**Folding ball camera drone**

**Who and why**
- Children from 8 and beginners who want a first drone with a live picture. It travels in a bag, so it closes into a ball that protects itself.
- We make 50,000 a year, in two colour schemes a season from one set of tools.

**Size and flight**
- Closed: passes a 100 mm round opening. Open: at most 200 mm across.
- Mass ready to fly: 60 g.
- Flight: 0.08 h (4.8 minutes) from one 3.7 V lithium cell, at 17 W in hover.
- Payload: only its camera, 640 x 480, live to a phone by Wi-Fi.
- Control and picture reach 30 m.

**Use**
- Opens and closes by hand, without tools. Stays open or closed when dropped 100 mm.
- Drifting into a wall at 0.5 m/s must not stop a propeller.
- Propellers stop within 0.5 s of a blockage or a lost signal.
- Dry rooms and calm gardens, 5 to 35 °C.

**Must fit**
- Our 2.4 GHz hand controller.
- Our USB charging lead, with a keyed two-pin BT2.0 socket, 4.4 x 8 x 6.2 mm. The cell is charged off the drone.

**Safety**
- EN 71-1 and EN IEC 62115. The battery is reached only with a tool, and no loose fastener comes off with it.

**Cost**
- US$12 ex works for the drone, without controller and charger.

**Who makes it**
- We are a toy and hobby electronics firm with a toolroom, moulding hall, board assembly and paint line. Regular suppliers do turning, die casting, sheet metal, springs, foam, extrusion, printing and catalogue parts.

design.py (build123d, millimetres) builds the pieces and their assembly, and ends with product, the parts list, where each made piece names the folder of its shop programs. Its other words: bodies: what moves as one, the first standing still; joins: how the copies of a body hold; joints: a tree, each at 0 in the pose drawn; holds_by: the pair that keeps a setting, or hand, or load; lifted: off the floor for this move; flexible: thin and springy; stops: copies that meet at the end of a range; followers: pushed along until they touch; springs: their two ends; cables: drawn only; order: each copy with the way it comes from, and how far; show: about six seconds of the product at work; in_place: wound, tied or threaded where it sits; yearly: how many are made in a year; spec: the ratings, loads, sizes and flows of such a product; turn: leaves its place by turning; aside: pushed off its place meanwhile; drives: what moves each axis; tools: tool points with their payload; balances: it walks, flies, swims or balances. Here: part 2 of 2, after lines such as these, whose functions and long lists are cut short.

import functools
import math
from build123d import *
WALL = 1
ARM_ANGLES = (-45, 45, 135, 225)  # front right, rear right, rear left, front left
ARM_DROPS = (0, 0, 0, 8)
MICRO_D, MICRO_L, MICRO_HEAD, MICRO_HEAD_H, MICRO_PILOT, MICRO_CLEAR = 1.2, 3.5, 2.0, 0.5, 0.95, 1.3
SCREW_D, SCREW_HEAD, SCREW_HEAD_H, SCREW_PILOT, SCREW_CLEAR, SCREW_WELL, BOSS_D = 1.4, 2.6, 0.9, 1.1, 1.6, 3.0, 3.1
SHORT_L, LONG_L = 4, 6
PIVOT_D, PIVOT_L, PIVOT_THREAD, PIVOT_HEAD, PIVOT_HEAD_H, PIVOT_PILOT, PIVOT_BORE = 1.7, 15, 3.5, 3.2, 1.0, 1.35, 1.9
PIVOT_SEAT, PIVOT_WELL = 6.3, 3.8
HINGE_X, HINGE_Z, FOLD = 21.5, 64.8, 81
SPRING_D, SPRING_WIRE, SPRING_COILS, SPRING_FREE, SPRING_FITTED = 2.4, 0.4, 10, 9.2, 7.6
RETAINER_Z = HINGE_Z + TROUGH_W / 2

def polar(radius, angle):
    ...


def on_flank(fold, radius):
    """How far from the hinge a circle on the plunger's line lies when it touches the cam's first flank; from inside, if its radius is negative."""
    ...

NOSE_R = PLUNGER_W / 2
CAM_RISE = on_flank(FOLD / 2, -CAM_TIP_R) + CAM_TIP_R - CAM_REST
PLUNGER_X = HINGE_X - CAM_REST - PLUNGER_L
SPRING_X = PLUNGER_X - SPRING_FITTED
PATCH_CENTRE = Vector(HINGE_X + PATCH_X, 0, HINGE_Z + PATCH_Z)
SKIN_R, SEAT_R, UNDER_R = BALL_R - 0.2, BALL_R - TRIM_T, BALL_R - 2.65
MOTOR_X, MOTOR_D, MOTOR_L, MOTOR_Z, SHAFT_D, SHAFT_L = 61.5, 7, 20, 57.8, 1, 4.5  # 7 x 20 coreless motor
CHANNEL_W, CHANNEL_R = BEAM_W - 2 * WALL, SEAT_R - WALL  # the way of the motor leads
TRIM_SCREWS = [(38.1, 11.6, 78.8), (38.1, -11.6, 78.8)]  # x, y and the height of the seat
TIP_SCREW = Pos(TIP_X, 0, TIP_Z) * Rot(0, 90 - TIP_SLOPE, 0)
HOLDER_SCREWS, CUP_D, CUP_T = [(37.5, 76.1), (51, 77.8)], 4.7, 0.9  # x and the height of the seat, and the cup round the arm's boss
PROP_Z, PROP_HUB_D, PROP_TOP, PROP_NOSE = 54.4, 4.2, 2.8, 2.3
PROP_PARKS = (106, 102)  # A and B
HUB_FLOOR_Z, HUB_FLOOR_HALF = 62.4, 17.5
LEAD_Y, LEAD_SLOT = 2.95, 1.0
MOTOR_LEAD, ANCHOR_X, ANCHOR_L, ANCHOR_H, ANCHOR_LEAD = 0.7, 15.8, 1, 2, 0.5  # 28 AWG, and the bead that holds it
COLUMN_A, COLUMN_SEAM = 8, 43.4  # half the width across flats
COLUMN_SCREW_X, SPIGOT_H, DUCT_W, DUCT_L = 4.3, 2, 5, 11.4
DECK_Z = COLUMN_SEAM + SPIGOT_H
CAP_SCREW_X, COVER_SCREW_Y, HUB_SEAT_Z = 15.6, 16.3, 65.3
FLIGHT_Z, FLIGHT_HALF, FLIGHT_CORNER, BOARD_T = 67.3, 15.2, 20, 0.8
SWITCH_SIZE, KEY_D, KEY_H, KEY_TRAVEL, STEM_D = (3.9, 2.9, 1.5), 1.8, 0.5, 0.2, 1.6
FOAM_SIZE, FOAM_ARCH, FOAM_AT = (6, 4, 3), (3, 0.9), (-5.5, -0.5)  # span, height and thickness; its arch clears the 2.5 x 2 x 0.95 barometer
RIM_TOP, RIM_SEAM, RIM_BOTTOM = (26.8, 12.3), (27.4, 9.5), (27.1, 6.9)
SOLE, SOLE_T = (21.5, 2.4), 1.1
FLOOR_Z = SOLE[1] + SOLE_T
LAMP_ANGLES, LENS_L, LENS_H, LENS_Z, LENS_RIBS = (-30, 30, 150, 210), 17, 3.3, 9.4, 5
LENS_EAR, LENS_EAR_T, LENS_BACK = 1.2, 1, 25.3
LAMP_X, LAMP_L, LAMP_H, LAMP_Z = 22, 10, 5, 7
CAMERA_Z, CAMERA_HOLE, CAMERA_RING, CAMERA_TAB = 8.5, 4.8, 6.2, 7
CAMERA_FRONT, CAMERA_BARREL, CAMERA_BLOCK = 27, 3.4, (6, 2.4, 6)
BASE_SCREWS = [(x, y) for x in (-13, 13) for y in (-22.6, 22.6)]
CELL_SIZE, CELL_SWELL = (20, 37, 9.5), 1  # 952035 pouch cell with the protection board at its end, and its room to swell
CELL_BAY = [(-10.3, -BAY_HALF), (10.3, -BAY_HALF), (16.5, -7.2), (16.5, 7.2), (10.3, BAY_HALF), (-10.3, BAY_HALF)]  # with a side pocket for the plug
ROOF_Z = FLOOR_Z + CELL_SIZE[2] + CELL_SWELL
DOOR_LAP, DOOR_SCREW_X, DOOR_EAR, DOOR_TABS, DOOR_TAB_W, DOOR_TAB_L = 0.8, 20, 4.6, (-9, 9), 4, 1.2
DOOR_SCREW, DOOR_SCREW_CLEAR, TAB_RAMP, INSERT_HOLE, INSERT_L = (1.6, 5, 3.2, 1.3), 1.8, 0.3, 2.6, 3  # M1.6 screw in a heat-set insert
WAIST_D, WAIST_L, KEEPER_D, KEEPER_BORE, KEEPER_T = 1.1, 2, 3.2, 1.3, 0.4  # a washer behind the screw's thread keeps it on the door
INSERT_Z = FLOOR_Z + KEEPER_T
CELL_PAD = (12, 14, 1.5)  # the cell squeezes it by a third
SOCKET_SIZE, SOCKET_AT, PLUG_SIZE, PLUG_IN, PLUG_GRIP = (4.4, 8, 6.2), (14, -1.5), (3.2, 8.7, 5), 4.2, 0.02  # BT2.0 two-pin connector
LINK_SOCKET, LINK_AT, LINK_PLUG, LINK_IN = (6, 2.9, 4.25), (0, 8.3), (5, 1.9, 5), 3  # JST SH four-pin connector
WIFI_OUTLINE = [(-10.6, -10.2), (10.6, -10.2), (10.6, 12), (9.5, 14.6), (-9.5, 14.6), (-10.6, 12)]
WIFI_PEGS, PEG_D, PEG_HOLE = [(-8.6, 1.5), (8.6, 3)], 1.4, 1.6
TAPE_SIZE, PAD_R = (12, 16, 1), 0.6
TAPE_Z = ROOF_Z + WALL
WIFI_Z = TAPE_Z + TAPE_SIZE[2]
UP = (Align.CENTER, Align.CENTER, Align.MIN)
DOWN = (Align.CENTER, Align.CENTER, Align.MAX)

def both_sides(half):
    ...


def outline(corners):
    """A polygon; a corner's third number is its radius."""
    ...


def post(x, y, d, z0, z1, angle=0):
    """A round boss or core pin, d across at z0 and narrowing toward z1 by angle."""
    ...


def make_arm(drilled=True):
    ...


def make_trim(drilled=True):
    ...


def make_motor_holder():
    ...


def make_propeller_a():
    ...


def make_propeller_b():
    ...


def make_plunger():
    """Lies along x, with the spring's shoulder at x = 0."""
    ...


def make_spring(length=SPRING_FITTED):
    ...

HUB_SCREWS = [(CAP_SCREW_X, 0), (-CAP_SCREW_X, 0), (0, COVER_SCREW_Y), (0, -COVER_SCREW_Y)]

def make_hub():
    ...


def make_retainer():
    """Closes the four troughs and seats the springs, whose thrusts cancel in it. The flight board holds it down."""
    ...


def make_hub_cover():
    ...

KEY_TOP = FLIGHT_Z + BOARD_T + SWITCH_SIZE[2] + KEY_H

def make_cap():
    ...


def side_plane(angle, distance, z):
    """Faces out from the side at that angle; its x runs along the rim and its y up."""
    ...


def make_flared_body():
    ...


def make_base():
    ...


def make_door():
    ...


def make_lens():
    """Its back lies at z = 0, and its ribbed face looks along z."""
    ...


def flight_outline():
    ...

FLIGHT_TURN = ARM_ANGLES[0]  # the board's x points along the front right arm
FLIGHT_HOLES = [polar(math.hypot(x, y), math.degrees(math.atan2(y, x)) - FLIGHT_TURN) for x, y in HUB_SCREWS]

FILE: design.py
def board(corners, holes=(), d=SCREW_CLEAR):
    with BuildPart() as laminate:
        extrude(outline(corners), BOARD_T)
        if holes:
            with Locations(*holes):
                Cylinder(d / 2, BOARD_T, align=UP, mode=Mode.SUBTRACT)
    return laminate.part


def make_flight_board():
    return board(flight_outline(), FLIGHT_HOLES)


def make_wifi_board():
    return board(WIFI_OUTLINE, WIFI_PEGS, PEG_HOLE)


LAMP_OUTLINE = both_sides([(LAMP_L / 2, LAMP_H / 2), (-LAMP_L / 2, LAMP_H / 2)])


def make_lamp_board():
    return board(LAMP_OUTLINE)


def pad(size):
    with BuildPart() as sheet:
        with BuildSketch():
            RectangleRounded(size[0], size[1], PAD_R)
        extrude(amount=size[2])
    return sheet.part


def foam_outline():
    (span, height, _), (width, rise) = FOAM_SIZE, FOAM_ARCH
    half = [(width / 2, rise, 0.2), (width / 2, 0), (span / 2, 0), (span / 2, height, PAD_R)]
    return half + [(-x, y, *r) for x, y, *r in reversed(half)]


def make_barometer_foam():
    """A bridge of plain open-cell foam. Only its two feet are glued; its bare arch lies on the sensor's vent."""
    with BuildPart() as bridge:
        extrude(outline(foam_outline()), FOAM_SIZE[2])
    return bridge.part


def make_cell_pad():
    return pad(CELL_PAD)


def make_board_tape():
    return pad(TAPE_SIZE)


# ---- Bought parts
def screw(d, length, head, height):
    """Cross-recessed pan head screw."""
    with BuildPart() as part:
        Cylinder(head / 2, height, align=UP)
        fillet(part.edges().sort_by(Axis.Z)[-1], 0.4 * height)
        Cylinder(d / 2, length, align=DOWN)
        chamfer(part.edges().sort_by(Axis.Z)[0], 0.2 * d)
        with BuildSketch(Plane.XY.offset(height)):
            Rectangle(0.6 * head, 0.15 * head)
            Rectangle(0.15 * head, 0.6 * head)
        extrude(amount=-0.7 * height, mode=Mode.SUBTRACT)
    return part.part


def make_door_screw():
    """Waisted under its head, so that it turns freely in the door and the keeper."""
    with BuildPart() as part:
        add(screw(*DOOR_SCREW))
        add(post(0, 0, DOOR_SCREW[0] + 1, 0, -WAIST_L) - post(0, 0, WAIST_D, 0, -WAIST_L), mode=Mode.SUBTRACT)
    return part.part


def make_keeper():
    with BuildPart() as washer:
        Cylinder(KEEPER_D / 2, KEEPER_T, align=UP)
        Cylinder(KEEPER_BORE / 2, KEEPER_T, align=UP, mode=Mode.SUBTRACT)
    return washer.part


def make_insert():
    with BuildPart() as insert:
        Cylinder(INSERT_HOLE / 2, INSERT_L, align=DOWN)
        Cylinder(DOOR_SCREW[0] / 2, INSERT_L, align=DOWN, mode=Mode.SUBTRACT)
    return insert.part


def make_motor():
    with BuildPart() as can:
        Cylinder(MOTOR_D / 2, MOTOR_L, align=UP)
        fillet(can.edges().sort_by(Axis.Z)[0], 0.4)
        chamfer(can.edges().sort_by(Axis.Z)[-1], 0.3)
        Cylinder(1.2, 0.3, align=DOWN)
        with Locations((0, 0, -1)):
            Cylinder(SHAFT_D / 2 + 0.02, MOTOR_L - 1, align=UP, mode=Mode.SUBTRACT)
    return can.part


def make_motor_rotor():
    with BuildPart() as shaft:
        with Locations((0, 0, -SHAFT_L)):
            Cylinder(SHAFT_D / 2, SHAFT_L + MOTOR_L - 2, align=UP)
    return shaft.part


def make_cell():
    with BuildPart() as cell:
        Box(*CELL_SIZE, align=UP)
        fillet(cell.edges().filter_by(Axis.Y), 1.5)
    return cell.part


def make_socket():
    with BuildPart() as socket:
        Box(*SOCKET_SIZE)
        with Locations((0, SOCKET_SIZE[1] / 2 - PLUG_IN / 2, 0)):
            Box(PLUG_SIZE[0] - PLUG_GRIP, PLUG_IN, PLUG_SIZE[2], mode=Mode.SUBTRACT)
    return socket.part


def make_plug():
    with BuildPart() as plug:
        Box(*PLUG_SIZE, align=(Align.CENTER, Align.MIN, Align.CENTER))
        with Locations((0, PLUG_SIZE[1] - 0.5, 0)):
            Box(PLUG_SIZE[0] + 0.8, 1, PLUG_SIZE[2] + 1.2)
    return plug.part


def make_link_socket():
    with BuildPart() as socket:
        Box(*LINK_SOCKET, align=UP)
        with Locations((0, 0, LINK_SOCKET[2])):
            Box(LINK_PLUG[0], LINK_PLUG[1] - PLUG_GRIP, LINK_IN, align=DOWN, mode=Mode.SUBTRACT)
    return socket.part


def make_link_plug():
    with BuildPart() as plug:
        Box(*LINK_PLUG, align=UP)
        with Locations((0, 0, LINK_PLUG[2])):
            Box(LINK_PLUG[0] + 2, LINK_PLUG[1] + 0.9, 1, align=DOWN)
    return plug.part


def make_lead_anchor():
    """A bead of adhesive round a motor lead, where it passes the hub's wall."""
    with BuildPart() as bead:
        Box(ANCHOR_L, LEAD_SLOT, ANCHOR_H, align=UP)
        with Locations(Pos(0, 0, ANCHOR_LEAD) * Rot(0, 90, 0)):
            Cylinder(MOTOR_LEAD / 2, ANCHOR_L, mode=Mode.SUBTRACT)
    return bead.part


def make_camera():
    """Looks along z, from the front of its barrel."""
    with BuildPart() as camera:
        Cylinder(CAMERA_HOLE / 2 - 0.05, CAMERA_BARREL, align=DOWN)
        chamfer(camera.edges().sort_by(Axis.Z)[-1], 0.3)
        add(post(0, 0, 2.8, 0, -0.5, 55), mode=Mode.SUBTRACT)
        with Locations((0, 0, -2)):
            Sphere(1.8)
        with Locations((0, 0, -CAMERA_BARREL)):
            Box(CAMERA_BLOCK[0], CAMERA_BLOCK[2], CAMERA_BLOCK[1], align=DOWN)
    return camera.part


def make_switch():
    with BuildPart() as switch:
        Box(*SWITCH_SIZE, align=UP)
        add(post(0, 0, KEY_D + 0.1, SWITCH_SIZE[2] - KEY_H - KEY_TRAVEL, SWITCH_SIZE[2]), mode=Mode.SUBTRACT)
    return switch.part


def make_switch_key():
    with BuildPart() as key:
        Cylinder(KEY_D / 2, 2 * KEY_H, align=DOWN)
    return key.part


# ---- Places
STATIONS = [Rot(0, 0, a) for a in ARM_ANGLES]
ARMS = [s * Pos(HINGE_X, 0, HINGE_Z) * Rot(0, drop, 0) * Pos(-HINGE_X, 0, -HINGE_Z) for s, drop in zip(STATIONS, ARM_DROPS)]
PUSHED = [on_flank(drop, NOSE_R) - on_flank(0, NOSE_R) for drop in ARM_DROPS]
SPRING_SEAT = Pos(SPRING_X, 0, HINGE_Z) * Rot(0, 90, 0)
FROM_BELOW = Rot(180, 0, 0)
FLIGHT = Pos(0, 0, FLIGHT_Z) * Rot(0, 0, FLIGHT_TURN)
SOCKET = Pos(*SOCKET_AT, FLOOR_Z + SOCKET_SIZE[2] / 2)
LINK = Pos(*LINK_AT, WIFI_Z + BOARD_T)
LAMPS = [side_plane(a, LAMP_X, LAMP_Z + LAMP_H / 2).location for a in LAMP_ANGLES]

if __name__ == "__main__":
    arm, trim, holder, motor, rotor = make_arm(), make_trim(), make_motor_holder(), make_motor(), make_motor_rotor()
    prop_a, prop_b, plunger, spring, lens, lamp = make_propeller_a(), make_propeller_b(), make_plunger(), make_spring(), make_lens(), make_lamp_board()
    micro, pivot = screw(MICRO_D, MICRO_L, MICRO_HEAD, MICRO_HEAD_H), screw(PIVOT_D, PIVOT_L, PIVOT_HEAD, PIVOT_HEAD_H)
    short, long = screw(SCREW_D, SHORT_L, SCREW_HEAD, SCREW_HEAD_H), screw(SCREW_D, LONG_L, SCREW_HEAD, SCREW_HEAD_H)
    anchor = make_lead_anchor()
    parked_a, parked_b = (Pos(MOTOR_X, 0, PROP_Z) * Rot(0, 0, angle) for angle in PROP_PARKS)
    assembly = Compound(children=[
        Location() * make_hub(),  # Hub-1
        Location() * make_hub_cover(),  # Hub cover-1
        Location() * make_cap(),  # Cap-1
        Location() * make_flared_body(),  # Flared body-1
        Location() * make_base(),  # Base-1
        Location() * make_door(),  # Battery door-1
        *[side_plane(a, LENS_BACK, LENS_Z).location * lens for a in LAMP_ANGLES],  # Lamp lens
        *[place * arm for place in ARMS],  # Arm
        *[place * trim for place in ARMS],  # Arm trim
        *[place * holder for place in ARMS],  # Motor holder
        *[place * Pos(MOTOR_X, 0, MOTOR_Z) * motor for place in ARMS],  # Motor
        *[place * Pos(MOTOR_X, 0, MOTOR_Z) * rotor for place in ARMS],  # Motor rotor
        *[place * parked_a * prop_a for place in ARMS[0::2]],  # Propeller A
        *[place * parked_b * prop_b for place in ARMS[1::2]],  # Propeller B
        *[place * seat * micro for place in ARMS for seat in (*map(Pos, TRIM_SCREWS), TIP_SCREW)],  # Trim screw
        *[place * Pos(x, 0, z) * FROM_BELOW * micro for place in ARMS for x, z in HOLDER_SCREWS],  # Holder screw
        *[place * Pos(HINGE_X, PIVOT_SEAT, HINGE_Z) * Rot(-90, 0, 0) * pivot for place in STATIONS],  # Pivot screw
        *[place * Pos(PLUNGER_X - back, 0, HINGE_Z) * plunger for place, back in zip(STATIONS, PUSHED)],  # Detent plunger
        *[place * SPRING_SEAT * spring for place in STATIONS[:3]],  # Detent spring
        STATIONS[3] * SPRING_SEAT * make_spring(SPRING_FITTED - PUSHED[3]),  # Pressed spring-1
        Pos(0, 0, RETAINER_Z) * STATIONS[0] * make_retainer(),  # Detent retainer-1
        FLIGHT * make_flight_board(),  # Flight board-1
        FLIGHT * Pos(0, 0, BOARD_T) * make_switch(),  # Power switch-1
        Pos(0, 0, KEY_TOP) * make_switch_key(),  # Switch key-1
        FLIGHT * Pos(*FOAM_AT, BOARD_T) * Rot(90, 0, 0) * Pos(0, 0, -FOAM_SIZE[2] / 2) * make_barometer_foam(),  # Barometer foam-1
        Pos(0, 0, WIFI_Z) * make_wifi_board(),  # Wifi board-1
        LINK * make_link_socket(),  # Link socket-1
        LINK * Pos(0, 0, LINK_SOCKET[2] - LINK_IN) * make_link_plug(),  # Link plug-1
        Pos(0, 0, TAPE_Z) * make_board_tape(),  # Board tape-1
        Pos(0, 0, ROOF_Z - CELL_PAD[2]) * make_cell_pad(),  # Cell pad-1
        *[place * Pos(ANCHOR_X, side * LEAD_Y, HUB_FLOOR_Z + WALL) * anchor for place in STATIONS for side in (1, -1)],  # Lead anchor
        *[place * lamp for place in LAMPS],  # Lamp board
        side_plane(-90, CAMERA_FRONT, CAMERA_Z).location * make_camera(),  # Camera-1
        Pos(0, 0, FLOOR_Z) * make_cell(),  # Cell-1
        SOCKET * make_socket(),  # Battery socket-1
        SOCKET * Pos(0, SOCKET_SIZE[1] / 2 - PLUG_IN, 0) * make_plug(),  # Battery plug-1
        *[Pos(x, y, HUB_SEAT_Z) * FROM_BELOW * long for x, y in HUB_SCREWS],  # Hub screw
        *[Pos(side * COLUMN_SCREW_X, 0, DECK_Z - WALL) * FROM_BELOW * short for side in (1, -1)],  # Column screw
        *[Pos(x, y, RIM_SEAM[1] - 1) * FROM_BELOW * short for x, y in BASE_SCREWS],  # Base screw
        Pos(DOOR_SCREW_X, 0, INSERT_Z) * FROM_BELOW * make_insert(),  # Door insert-1
        Pos(DOOR_SCREW_X, 0, FLOOR_Z) * make_keeper(),  # Screw keeper-1
        Pos(DOOR_SCREW_X, 0, SOLE[1]) * FROM_BELOW * make_door_screw(),  # Door screw-1
    ])


# ---- Wiring, with pads at (x, y) seen from above
VOLTS, MOTOR_LIMIT, CELL_LIMIT = 3.7, 2.4, 7.2  # the amperes at which the controller cuts a motor back, and those it lets the cell give outside short bursts
SUPPLY_LEAD, SIGNAL_LEAD = 1.3, 0.5  # 22 and 32 AWG
MOTOR_PAD_X = 12.8  # along each arm, LEAD_Y to either side
SUPPLY_PADS = [(-1.4, -4.6), (1.4, -4.6)]  # plus, minus
LINK_XS, LINK_Y, LINK_PITCH = (-1.95, -0.65, 0.65, 1.95), 4.8, 1  # supply, ground, commands, lamps
AERIAL_PAD, WIFI_AERIAL_PAD = (-13.4, -5.8), (-6.6, 8)
LAMP_PADS = [(-2.6, 1.1), (2.6, 1.1)]  # on a lamp board: plus, minus
LAMP_FEEDS = [[(9.2, -2.6), (9.2, -1)], [(9.2, 7.6), (9.2, 9.2)], [(-9.2, 9.2), (-9.2, 7.6)], [(-9.2, -1), (-9.2, -2.6)]]
TAIL_Y, TAIL_STIFF, TAIL_BEND = -9.6, 3, 1.3  # mouth of the camera's connector, and the straight and the radius in front of it
SLACK_Z = (38, 28)
ABOVE, BELOW = [0, 0, 1], [0, 0, -1]
X_WAY, Y_WAY, Z_WAY = (1, 0, 0), (0, 1, 0), (0, 0, 1)


def spot(place, point):
    return [round(v, 3) for v in (place * Pos(*point)).position]


def way(place, direction):
    return [round(v, 4) for v in ((place * Pos(*direction)).position - place.position).normalized()]


def run(body, place, *points):
    return [[body, spot(place, at), way(place, heading)] for at, heading in points]


def lead(d, colour, *runs):
    return {"d": d, "finish": f"{colour} plastic", "through": [point for part in runs for point in part]}


def camera_tail():
    """Flat, with a fold of slack above its connector; drawn by its thickness"""
    back, mouth, bend = CAMERA_BARREL + CAMERA_BLOCK[1] - CAMERA_FRONT, WIFI_Z + BOARD_T + 0.7, TAIL_Y - TAIL_STIFF
    side_view = [((back, CAMERA_Z + 2), (0.3, 1)), ((-19.6, 14.3), (0.9, 1)), ((-15.5, 17.4), (1, 0.9)), ((-11.8, 21.6), (0.7, 1)), ((-8, 24.6), (1, 0)),
                 ((-5.8, 22.4), (0, -1)), ((-8, mouth + 2 * TAIL_BEND), (-1, 0)), ((bend + 0.6, mouth + 2 * TAIL_BEND), (-1, 0)),
                 ((bend - TAIL_BEND + 0.2, mouth + TAIL_BEND - 0.2), (0, -1)), ((bend, mouth), (1, 0)), ((TAIL_Y, mouth), (1, 0))]
    return lead(0.15, "orange", fixed(*[((0, *at), (0, *heading)) for at, heading in side_view]))


def motor_lead(k, side):
    """From the can's end cap along the arm's channel, down through the knuckle, under the pivot and up into the flight board."""
    y, radius = side * 1.7, (UNDER_R + CHANNEL_R) / 2
    channel = []
    for x in (56.5, 51, 44, 37.5, 32, 27.6):
        rise = math.sqrt(radius**2 - y**2 - (x - PATCH_CENTRE.X) ** 2)
        channel.append(((x, y, PATCH_CENTRE.Z + rise), (-rise, 0, x - PATCH_CENTRE.X)))
    on_arm = run(f"arm {k + 1}", ARMS[k], ((60.4, y, MOTOR_Z + MOTOR_L), (-1, 0, 1.5)), *channel, ((25.5, y, 70.4), (-0.1, 0, -1)), ((24.4, side * 2.1, 65.2), (-0.4, 0, -1)))
    in_hub = run("body", STATIONS[k], ((20.4, side * 2.5, 63), (-1, 0, 0.05)), ((ANCHOR_X, side * LEAD_Y, HUB_FLOOR_Z + WALL + ANCHOR_LEAD), (-1, 0, 0.1)), ((MOTOR_PAD_X, side * LEAD_Y, FLIGHT_Z), (0, 0, 1)))
    return lead(MOTOR_LEAD, MOTOR_COLOURS[SENSES[k]][side < 0], on_arm, in_hub)


def fixed(*points):
    return run("body", Location(), *points)


def cell_lead(k):
    """From the protection board along the pocket into the plug."""
    z, mouth = SOCKET.position.Z + 1 - 2 * k, SOCKET_AT[1] + SOCKET_SIZE[1] / 2 - PLUG_IN + PLUG_SIZE[1]
    return lead(SUPPLY_LEAD, ("red", "black")[k], fixed(((CELL_SIZE[0] / 2, 16.5, z), (0.6, -1, 0)), ((SOCKET_AT[0], mouth, z), (0, -1, 0))))


def slack(radius, start, end):
    """A loose coil in the flared body, followed downward, which pays out when the base comes off or the socket is drawn from its pocket."""
    (top, bottom), steps = SLACK_Z, 6
    sink = (bottom - top) / math.radians(end - start) / radius
    angles = [start + (end - start) * k / steps for k in range(steps + 1)]
    return [((*polar(radius, angle), top + (bottom - top) * k / steps), (*polar(1, angle + 90), sink)) for k, angle in enumerate(angles)]


def supply_lead(k):
    """A flying lead: down the column and through the bay's open end to the socket, which comes 25 mm out of the base to be unplugged in both hands."""
    (x, y), back, z = SUPPLY_PADS[k], SOCKET_AT[1] - SOCKET_SIZE[1] / 2, SOCKET.position.Z + 1 - 2 * k
    turn = -12.3 - 1.4 * k
    return lead(SUPPLY_LEAD, ("red", "black")[k], fixed(
        ((x, y, FLIGHT_Z), BELOW), ((x, y, COLUMN_SEAM), BELOW), *slack(4.6 + 1.4 * k, -70, 230), ((9.6 - 1.4 * k, -4.4 - k, 22), (1, -0.3, -1)),
        ((12.7, -8.6 - k, 16.6), (0, -1, -1)), ((12.9 - 0.9 * k, turn + 1.4, 12.6 - k), BELOW), ((SOCKET_AT[0], back, z), Y_WAY)))


def link_lead(k):
    x, pin, top = LINK_XS[k], LINK_AT[0] + LINK_PITCH * (k - 1.5), LINK.position.Z + LINK_SOCKET[2] - LINK_IN + LINK_PLUG[2]
    return lead(SIGNAL_LEAD, ("red", "black", "yellow", "green")[k], fixed(
        ((x, LINK_Y, FLIGHT_Z), BELOW), ((x, LINK_Y, COLUMN_SEAM), BELOW), *slack(4.2 + 0.6 * k, 120, 410), ((pin, LINK_AT[1], top), BELOW)))


def lamp_lead(k, pole):
    """From the Wi-Fi board over the edge of the bay to the back of a lamp board."""
    (x, y), angle = LAMP_FEEDS[k][pole], LAMP_ANGLES[k]
    out, side = polar(1, angle), Rot(0, 0, angle)
    return lead(SIGNAL_LEAD, ("red", "black")[pole], fixed(((x, y, WIFI_Z + BOARD_T), (out[0], out[1], 0.9))),
                run("body", side, ((18.4, LAMP_PADS[pole][0], 15.5), (1, 0, -0.6)), ((20.4, LAMP_PADS[pole][0], 12.8), (0.2, 0, -1))), run("body", LAMPS[k], ((*LAMP_PADS[pole], 0), (0, -0.7, 1))))


def each(name, count=4):
    return [f"{name}-{k + 1}" for k in range(count)]


def moulded(folder, finish, material="ABS"):
    return {"folder": folder, "material": material, "finish": finish}


def tapping(d, length, pitch, head, thread=None):
    name = f"tapping screw for plastics {d} x {length}, {head}, nickel plated" + (f", plain shank with {thread} of thread" if thread else "")
    return {"bought": name, "material": "steel", "finish": "nickel", "threads": [{"male": True, "d": d, "pitch": -pitch, "from": [0, 0, (thread or length) - length], "to": [0, 0, -length]}]}


WHITE, GUNMETAL, SMOKE = "#f1eff1 plastic", "#4d494b paint", "#2c2a2b plastic"
MOTOR = "coreless brushed motor 7 x 20 mm, 3.7 V, 55000 rpm free, 0.36 ohm, 2 A loaded, 1 mm shaft, with leads"
SWITCH = "SMD tact switch 3.9 x 2.9 x 2 mm, 2.6 N, 12 V 50 mA"
CONNECTOR = "two-pin battery connector BT2.0, keyed, 9 A steady, 15 A peak"
LINK_CONNECTOR = "four-pin connector JST SH 1.0, keyed, 1 A"
MICRO_SCREW = tapping(MICRO_D, MICRO_L, 0.35, "thin cross head")
SHORT_SCREW = tapping(SCREW_D, SHORT_L, 0.45, "cross pan head")
PROPELLERS = ["Propeller A-1", "Propeller B-1", "Propeller A-2", "Propeller B-2"]
SPRINGS = [*each("Detent spring", 3), "Pressed spring-1"]
SENSES = (1, -1, 1, -1)  # A turns anticlockwise from above, B clockwise
# A motor is sold by its sense as seen on the shaft's end, here from below: A takes the clockwise motor, B the anticlockwise one
MOTOR_COLOURS = {1: ("red", "blue"), -1: ("white", "black")}  # their leads: plus, minus
NUMBERS = range(1, 5)


def arm_steps(n):
    place = ARMS[n - 1]
    up, down = way(place, ABOVE), way(place, BELOW)
    return {"group": f"arm {n}", "steps": [
        {"put": [f"Arm-{n}"]},
        {"group": f"pod {n}", "steps": [{"put": [f"Motor holder-{n}"]}, {"put": [f"Motor-{n}", f"Motor rotor-{n}"], "from": down, "travel": 22}]},
        {"put": [f"@pod {n}"], "from": down, "travel": 30},
        {"put": [f"Holder screw-{2 * n - 1}", f"Holder screw-{2 * n}"], "from": down, "travel": 8},
        {"put": [f"Arm trim-{n}"], "from": up, "travel": 30},
        {"put": [f"Trim screw-{3 * n - 2}", f"Trim screw-{3 * n - 1}"], "from": up, "travel": 8},
        {"put": [f"Trim screw-{3 * n}"], "from": way(place * TIP_SCREW, Z_WAY), "travel": 8}]}


def arm_copies(n):
    return [f"Arm-{n}", f"Arm trim-{n}", f"Motor holder-{n}", f"Motor-{n}", *each("Trim screw", 3 * n)[-3:], *each("Holder screw", 2 * n)[-2:]]


def hinge_steps(n):
    out = way(STATIONS[n - 1], X_WAY)
    return [{"put": [SPRINGS[n - 1]], "from": out, "travel": 26}, {"put": [f"Detent plunger-{n}"], "from": out, "travel": 18},
            arm_steps(n), {"put": [f"@arm {n}"], "from": out, "travel": 20}]


def drawn_out(distance):
    """The arms before they are pinned, drawn out of their bays on the slack of their leads."""
    return {copy: spot(place, (distance, 0, 0)) for n, place in zip(NUMBERS, STATIONS) for copy in (*arm_copies(n), f"Motor rotor-{n}")}


def folds(angle):
    return {f"fold {n}": angle - drop for n, drop in zip(NUMBERS, ARM_DROPS)}


def spins(turns):
    return {f"rotor {n}": 360 * turns * sense for n, sense in zip(NUMBERS, SENSES)}


product = {
    "name": "Folding ball quadcopter",
    "yearly": 50000,
    "balances": True,
    "pieces": {
        "Hub": moulded("hub", WHITE),
        "Hub cover": moulded("hub_cover", WHITE),
        "Cap": moulded("cap", GUNMETAL),
        "Flared body": moulded("flared_body", WHITE),
        "Base": moulded("base", WHITE),
        "Battery door": moulded("door", WHITE),
        "Lamp lens": moulded("lens", "clear", "PS"),
        "Arm": moulded("arm", WHITE),
        "Arm trim": moulded("trim", GUNMETAL),
        "Motor holder": moulded("motor_holder", WHITE),
        "Propeller A": moulded("propeller_a", SMOKE, "PP"),
        "Propeller B": moulded("propeller_b", SMOKE, "PP"),
        "Detent plunger": moulded("plunger", WHITE, "acetal (POM)"),
        "Detent retainer": moulded("retainer", WHITE),
        "Detent spring": {"folder": "spring", "material": "spring steel", "finish": "steel"},
        "Pressed spring": {"folder": "pressed_spring", "material": "spring steel", "finish": "steel"},
        "Flight board": {"folder": "flight_board", "material": "FR4", "finish": "green plastic"},
        "Wifi board": {"folder": "wifi_board", "material": "FR4", "finish": "blue plastic"},
        "Lamp board": {"folder": "lamp_board", "material": "FR4", "finish": "white plastic"},
        "Barometer foam": {"folder": "barometer_foam", "material": "foam", "finish": "black foam"},
        "Board tape": {"folder": "board_tape", "material": "foam", "finish": "grey foam"},
        "Cell pad": {"folder": "cell_pad", "material": "foam", "finish": "black foam"},
        "Lead anchor": {"bought": "neutral-cure silicone adhesive", "material": "silicone", "finish": "white rubber", "grams": 0.002},
        "Motor": {"bought": MOTOR, "material": "steel", "finish": "nickel", "grams": 3.15},
        "Motor rotor": {"bought": MOTOR, "material": "steel", "finish": "steel", "grams": 0.14},
        "Camera": {"bought": "camera module GC0308, 640 x 480, 2.8 V, with lens and 24-way flexible tail", "material": "plastic", "finish": "black plastic", "grams": 0.3},
        "Cell": {"bought": "lithium polymer pouch cell 952035, 3.7 V 500 mAh 25C, with protection board and thermistor, 37 x 20 x 9.5 mm overall", "material": "aluminium", "finish": "aluminium", "grams": 13.1},
        "Battery socket": {"bought": CONNECTOR + ", socket", "material": "PA6", "finish": "white plastic", "grams": 0.2},
        "Battery plug": {"bought": CONNECTOR + ", plug", "material": "PA6", "finish": "white plastic", "grams": 0.15},
        "Link socket": {"bought": LINK_CONNECTOR + ", socket BM04B-SRSS-TB", "material": "PA6", "finish": "white plastic", "grams": 0.08},
        "Link plug": {"bought": LINK_CONNECTOR + ", plug SHR-04V-S-B", "material": "PA6", "finish": "white plastic", "grams": 0.05},
        "Power switch": {"bought": SWITCH, "material": "steel", "finish": "nickel", "grams": 0.04},
        "Switch key": {"bought": SWITCH, "material": "PA6", "finish": "black plastic", "grams": 0.005},
        "Trim screw": MICRO_SCREW,
        "Holder screw": MICRO_SCREW,
        "Pivot screw": tapping(PIVOT_D, PIVOT_L, 0.5, "cross pan head", PIVOT_THREAD),
        "Hub screw": tapping(SCREW_D, LONG_L, 0.45, "cross pan head"),
        "Column screw": SHORT_SCREW,
        "Base screw": SHORT_SCREW,
        "Door insert": {"bought": "INSERT M1.6x3"},
        "Door screw": {"bought": "captive cross pan head screw M1.6 x 5, waisted shank, nickel plated", "material": "steel", "finish": "nickel",
                       "threads": [{"male": True, "d": DOOR_SCREW[0], "pitch": 0.35, "from": [0, 0, -WAIST_L], "to": [0, 0, -DOOR_SCREW[1]]}]},
        "Screw keeper": {"bought": "nylon retaining washer for an M1.6 captive screw, 1.3 x 3.2 x 0.4", "material": "PA6", "finish": "white plastic", "flexible": True},
    },
    "bodies": {
        "body": ["Hub-1"],
        **{f"arm {n}": arm_copies(n) for n in NUMBERS},
        **{f"rotor {n}": [f"Motor rotor-{n}", PROPELLERS[n - 1]] for n in NUMBERS},
        **{f"plunger {n}": [f"Detent plunger-{n}"] for n in NUMBERS},
        "key": ["Switch key-1"],
    },
    "joins": [
        *[[f"Motor-{n}", f"Motor holder-{n}", "press"] for n in NUMBERS],
        *[[PROPELLERS[n - 1], f"Motor rotor-{n}", "press"] for n in NUMBERS],
        *[[f"Lamp board-{n}", "Base-1", "glue"] for n in NUMBERS],
        ["Power switch-1", "Flight board-1", "solder"],
        ["Barometer foam-1", "Flight board-1", "glue"],
        ["Board tape-1", "Base-1", "glue"],
        ["Wifi board-1", "Board tape-1", "glue"],
        ["Camera-1", "Flared body-1", "glue"],
        ["Link socket-1", "Wifi board-1", "solder"],
        ["Cell pad-1", "Base-1", "glue"],
        *[[name, "Hub-1", "glue"] for name in each("Lead anchor", 8)],
        ["Door insert-1", "Base-1", "press"],  # its knurl is melted in
        *[[f"{name} plug-1", f"{name} socket-1", "press"] for name in ("Battery", "Link")],  # keyed plugs that are drawn by hand
    ],
    "joints": [
        *[{"name": f"fold {n}", "type": "hinge", "on": "body", "moves": f"arm {n}", "at": spot(place, (HINGE_X, 0, HINGE_Z)), "axis": way(place, Y_WAY),
           "range": [-drop, FOLD - drop], "holds_by": [f"Detent plunger-{n}", f"Arm-{n}"], "lifted": True} for n, place, drop in zip(NUMBERS, STATIONS, ARM_DROPS)],
        *[{"name": f"rotor {n}", "type": "hinge", "on": f"arm {n}", "moves": f"rotor {n}", "at": spot(place, (MOTOR_X, 0, MOTOR_Z)), "axis": way(place, Z_WAY)} for n, place in zip(NUMBERS, ARMS)],
        *[{"name": f"detent {n}", "type": "slide", "on": "body", "moves": f"plunger {n}", "at": spot(place, (PLUNGER_X, 0, HINGE_Z)), "axis": way(place, X_WAY),
           "range": [back - CAM_RISE, back]} for n, place, back in zip(NUMBERS, STATIONS, PUSHED)],
        {"name": "key", "type": "slide", "on": "body", "moves": "key", "at": [0, 0, KEY_TOP], "axis": ABOVE, "range": [-KEY_TRAVEL, 0]},
    ],
    "stops": [{"joint": f"fold {n}", "at": angle - drop, "between": [f"Arm-{n}", "Hub-1"]} for n, drop in zip(NUMBERS, ARM_DROPS) for angle in (0, FOLD)],
    "followers": [{"joint": f"detent {n}", "between": [f"Detent plunger-{n}", f"Arm-{n}"], "toward": 1} for n in NUMBERS],
    "springs": [{"copy": SPRINGS[n - 1], "from": ["body", spot(place, (SPRING_X, 0, HINGE_Z))], "to": [f"plunger {n}", spot(place, (PLUNGER_X - back, 0, HINGE_Z))]}
                for n, place, back in zip(NUMBERS, STATIONS, PUSHED)],
    # Direct drive at 0.63 mN m an ampere, through 0.07 ohm to each motor and 0.09 ohm of cell, plug, leads and Q8. At full throttle a rotor gives
    # 29 g from a full cell (2.1 A), 24 g at 3.7 V (1.8 A, 33,500 rpm) and 22 g at 3.5 V, against 18 g to hover (1.4 A). The peak is that at MOTOR_LIMIT.
    "drives": [{"joint": f"rotor {n}", "by": [f"Motor-{n}", f"Motor rotor-{n}"], "rated": 0.0012, "peak": 0.00145, "speed": 210000, "brake": False} for n in NUMBERS],
    "tools": [{"on": "Camera-1", "at": [0, -CAMERA_FRONT, CAMERA_Z], "payload_kg": 0}],  # it carries nothing but its camera

    # Rails
    #   VBAT  3.7 V from the cell (12.5 A at most), 6 A in hover and, in short bursts only, 7.6 to 8.9 A at full thrust: cell leads, BT2.0 connector and supply leads, to the switches Q8 and Q5 only
    #   VMOT  2.8 to 4.2 V behind Q8 (15 A), a plane of the flight board: the four motors
    #   VSW   the same behind Q5, 0.4 A: regulator U5, and the red link lead to the Wi-Fi board
    #   +3V0  30 mA from U5: controller, gyro, barometer and receiver, all on the flight board and all good down to 2.4 V
    #   +3V4  250 mA from the Wi-Fi board's step-up converter, which holds it from 2 V up (3.9 V from a full cell): video chip, and the camera's +2V8 of 30 mA
    #   The cell is charged on its own plug by a USB lead, which like the transmitter lies in the box and is not drawn
    # Loads and inputs
    #   Motors 1 to 4: MOSFETs Q1 to Q4 (5 A steady and 20 A in pulses, against pulses of 7.5 A at stall) with freewheel diodes, by a pair of motor leads through each hinge; no brakes or encoders
    #   Motor currents: shunts R13 to R16, read in every PWM period; the duty is cut back at MOTOR_LIMIT, and all four stop if one stays there for 0.2 s;
    #     outside short bursts all four are cut back together, to keep the cell within CELL_LIMIT
    #   Camera: its flexible tail to J1 of the Wi-Fi board, where dividers bring clock and reset down to its level; the app's commands go up the yellow link lead
    #   Lamps 1 to 4, 10 mA each: a pair of lamp leads from the Wi-Fi board, blinked by Q7 through the green link lead
    #   Start: the button (SW1) turns Q5 and Q8 on, and the controller holds them only after a press of two seconds
    #   Stop: the button, lost signal, a tumble or current in a stage that is off drops all four gates and opens Q8, which parts the motors from the cell;
    #     if the controller hangs, its hardware watchdog resets it, and the pull-downs do the same
    #   The firmware of both processors is loaded through their test pads, and is not written here
    "cables": [
        *[motor_lead(k, side) for k in range(4) for side in (1, -1)],
        *[cell_lead(k) for k in range(2)],
        *[supply_lead(k) for k in range(2)],
        *[link_lead(k) for k in range(4)],
        *[lamp_lead(k, pole) for k in range(4) for pole in range(2)],
        camera_tail(),
        lead(SIGNAL_LEAD, "grey", fixed(((*AERIAL_PAD, FLIGHT_Z + BOARD_T), (0.2, 0.3, 1)), ((-11.6, -1.5, 71.5), (0.2, 1, 0.2)), ((-9, 7, 72.2), (0.7, 1, 0)), ((3, 11, 72.2), (1, -0.1, 0)))),  # receiver aerial, with a free end
        lead(SIGNAL_LEAD, "grey", fixed(((*WIFI_AERIAL_PAD, WIFI_Z + BOARD_T), (0, -0.2, 1)), ((-6, 6, 25), (0.1, -0.25, 1)), ((-5.4, 4.2, 39), (0, -0.05, 1)))),  # Wi-Fi aerial, with a free end
    ],
    "order": [
        {"put": ["Hub-1"]},
        {"put": ["Detent retainer-1"], "from": ABOVE, "travel": 10},
        *[step for n in NUMBERS for step in hinge_steps(n)],
        {"group": "flight board", "steps": [{"put": ["Flight board-1"]}, {"put": ["Power switch-1", "Switch key-1"], "from": ABOVE, "travel": 5}, {"put": ["Barometer foam-1"], "from": ABOVE, "travel": 5}]},
        # The motor leads lie in their slots, and the supply and link leads come up the column; the board goes over their ends, which are soldered from above
        {"put": ["@flight board"], "from": ABOVE, "travel": 12},
        {"put": ["Hub cover-1"], "from": ABOVE, "travel": 18, "aside": drawn_out(4.5)},
        {"put": ["Cap-1"], "from": ABOVE, "travel": 12},
        {"put": each("Hub screw"), "from": BELOW, "travel": 14},
        *[{"put": [f"Pivot screw-{n}"], "from": way(place, Y_WAY), "travel": 22} for n, place in zip(NUMBERS, STATIONS)],
        {"put": each("Lead anchor", 8), "in_place": "poured"},  # by a needle from below, beside each cam
        {"put": ["Flared body-1"], "from": BELOW, "travel": 10},
        {"put": each("Column screw", 2), "from": BELOW, "travel": 45},
        {"put": ["Camera-1"], "path": [[0, 6, 0], [0, 0, -12]]},
        {"group": "base", "steps": [
            {"put": ["Base-1"]},
            {"put": ["Board tape-1"], "from": ABOVE, "travel": 6},
            {"group": "wifi board", "steps": [{"put": ["Wifi board-1"]}, {"put": ["Link socket-1"], "from": ABOVE, "travel": 5}]},
            {"put": ["@wifi board"], "from": ABOVE, "travel": 6},
            {"put": each("Lamp board"), "from": ABOVE, "travel": 10},
            {"put": each("Lamp lens"), "from": ABOVE, "travel": 10},
            {"put": ["Door insert-1"], "from": BELOW, "travel": 8},
            {"put": ["Cell pad-1"], "from": BELOW, "travel": 12},
            {"put": ["Link plug-1"], "from": ABOVE, "travel": 6}]},  # with the camera's tail, while the base is held under the body
        {"put": ["@base"], "from": BELOW, "travel": 16},
        {"put": each("Base screw"), "from": BELOW, "travel": 14},
        # The socket hangs out through the bay on its leads; it is plugged there, and the pair is laid in the pocket
        {"group": "connector", "steps": [{"put": ["Battery socket-1"]}, {"put": ["Battery plug-1"], "from": Y_WAY, "travel": 6}]},
        {"put": ["@connector"], "from": BELOW, "travel": 14},
        {"put": ["Cell-1"], "from": BELOW, "travel": 14},
        {"put": ["Screw keeper-1"], "from": BELOW, "travel": 8},
        {"put": ["Battery door-1"], "turn": {"at": [CELL_BAY[0][0] - DOOR_LAP, 0, SOLE[1]], "axis": [0, 1, 0], "angle": 50}, "path": [[1, 0, -1.2], [0, 0, -8]]},
        {"put": ["Door screw-1"], "from": BELOW, "travel": 10},
        *[{"put": [name], "from": way(place, BELOW), "travel": 8} for name, place in zip(PROPELLERS, ARMS)],
    ],
    "show": [
        {"move": folds(0), "seconds": 0.4},
        {"move": {"key": -KEY_TRAVEL}, "seconds": 0.2},
        {"move": {"key": 0}, "light": True, "seconds": 0.2},
        {"move": spins(8), "seconds": 2.4, "steady": True},
        {"move": folds(FOLD), "light": False, "seconds": 1.4},
        {"move": folds(0), "light": True, "seconds": 1.2},
        {"move": spins(12), "seconds": 1.2, "steady": True},
    ],
    "spec": {"grams": 60, "volts": VOLTS, "watts": 17, "run_hours": 0.08},
}
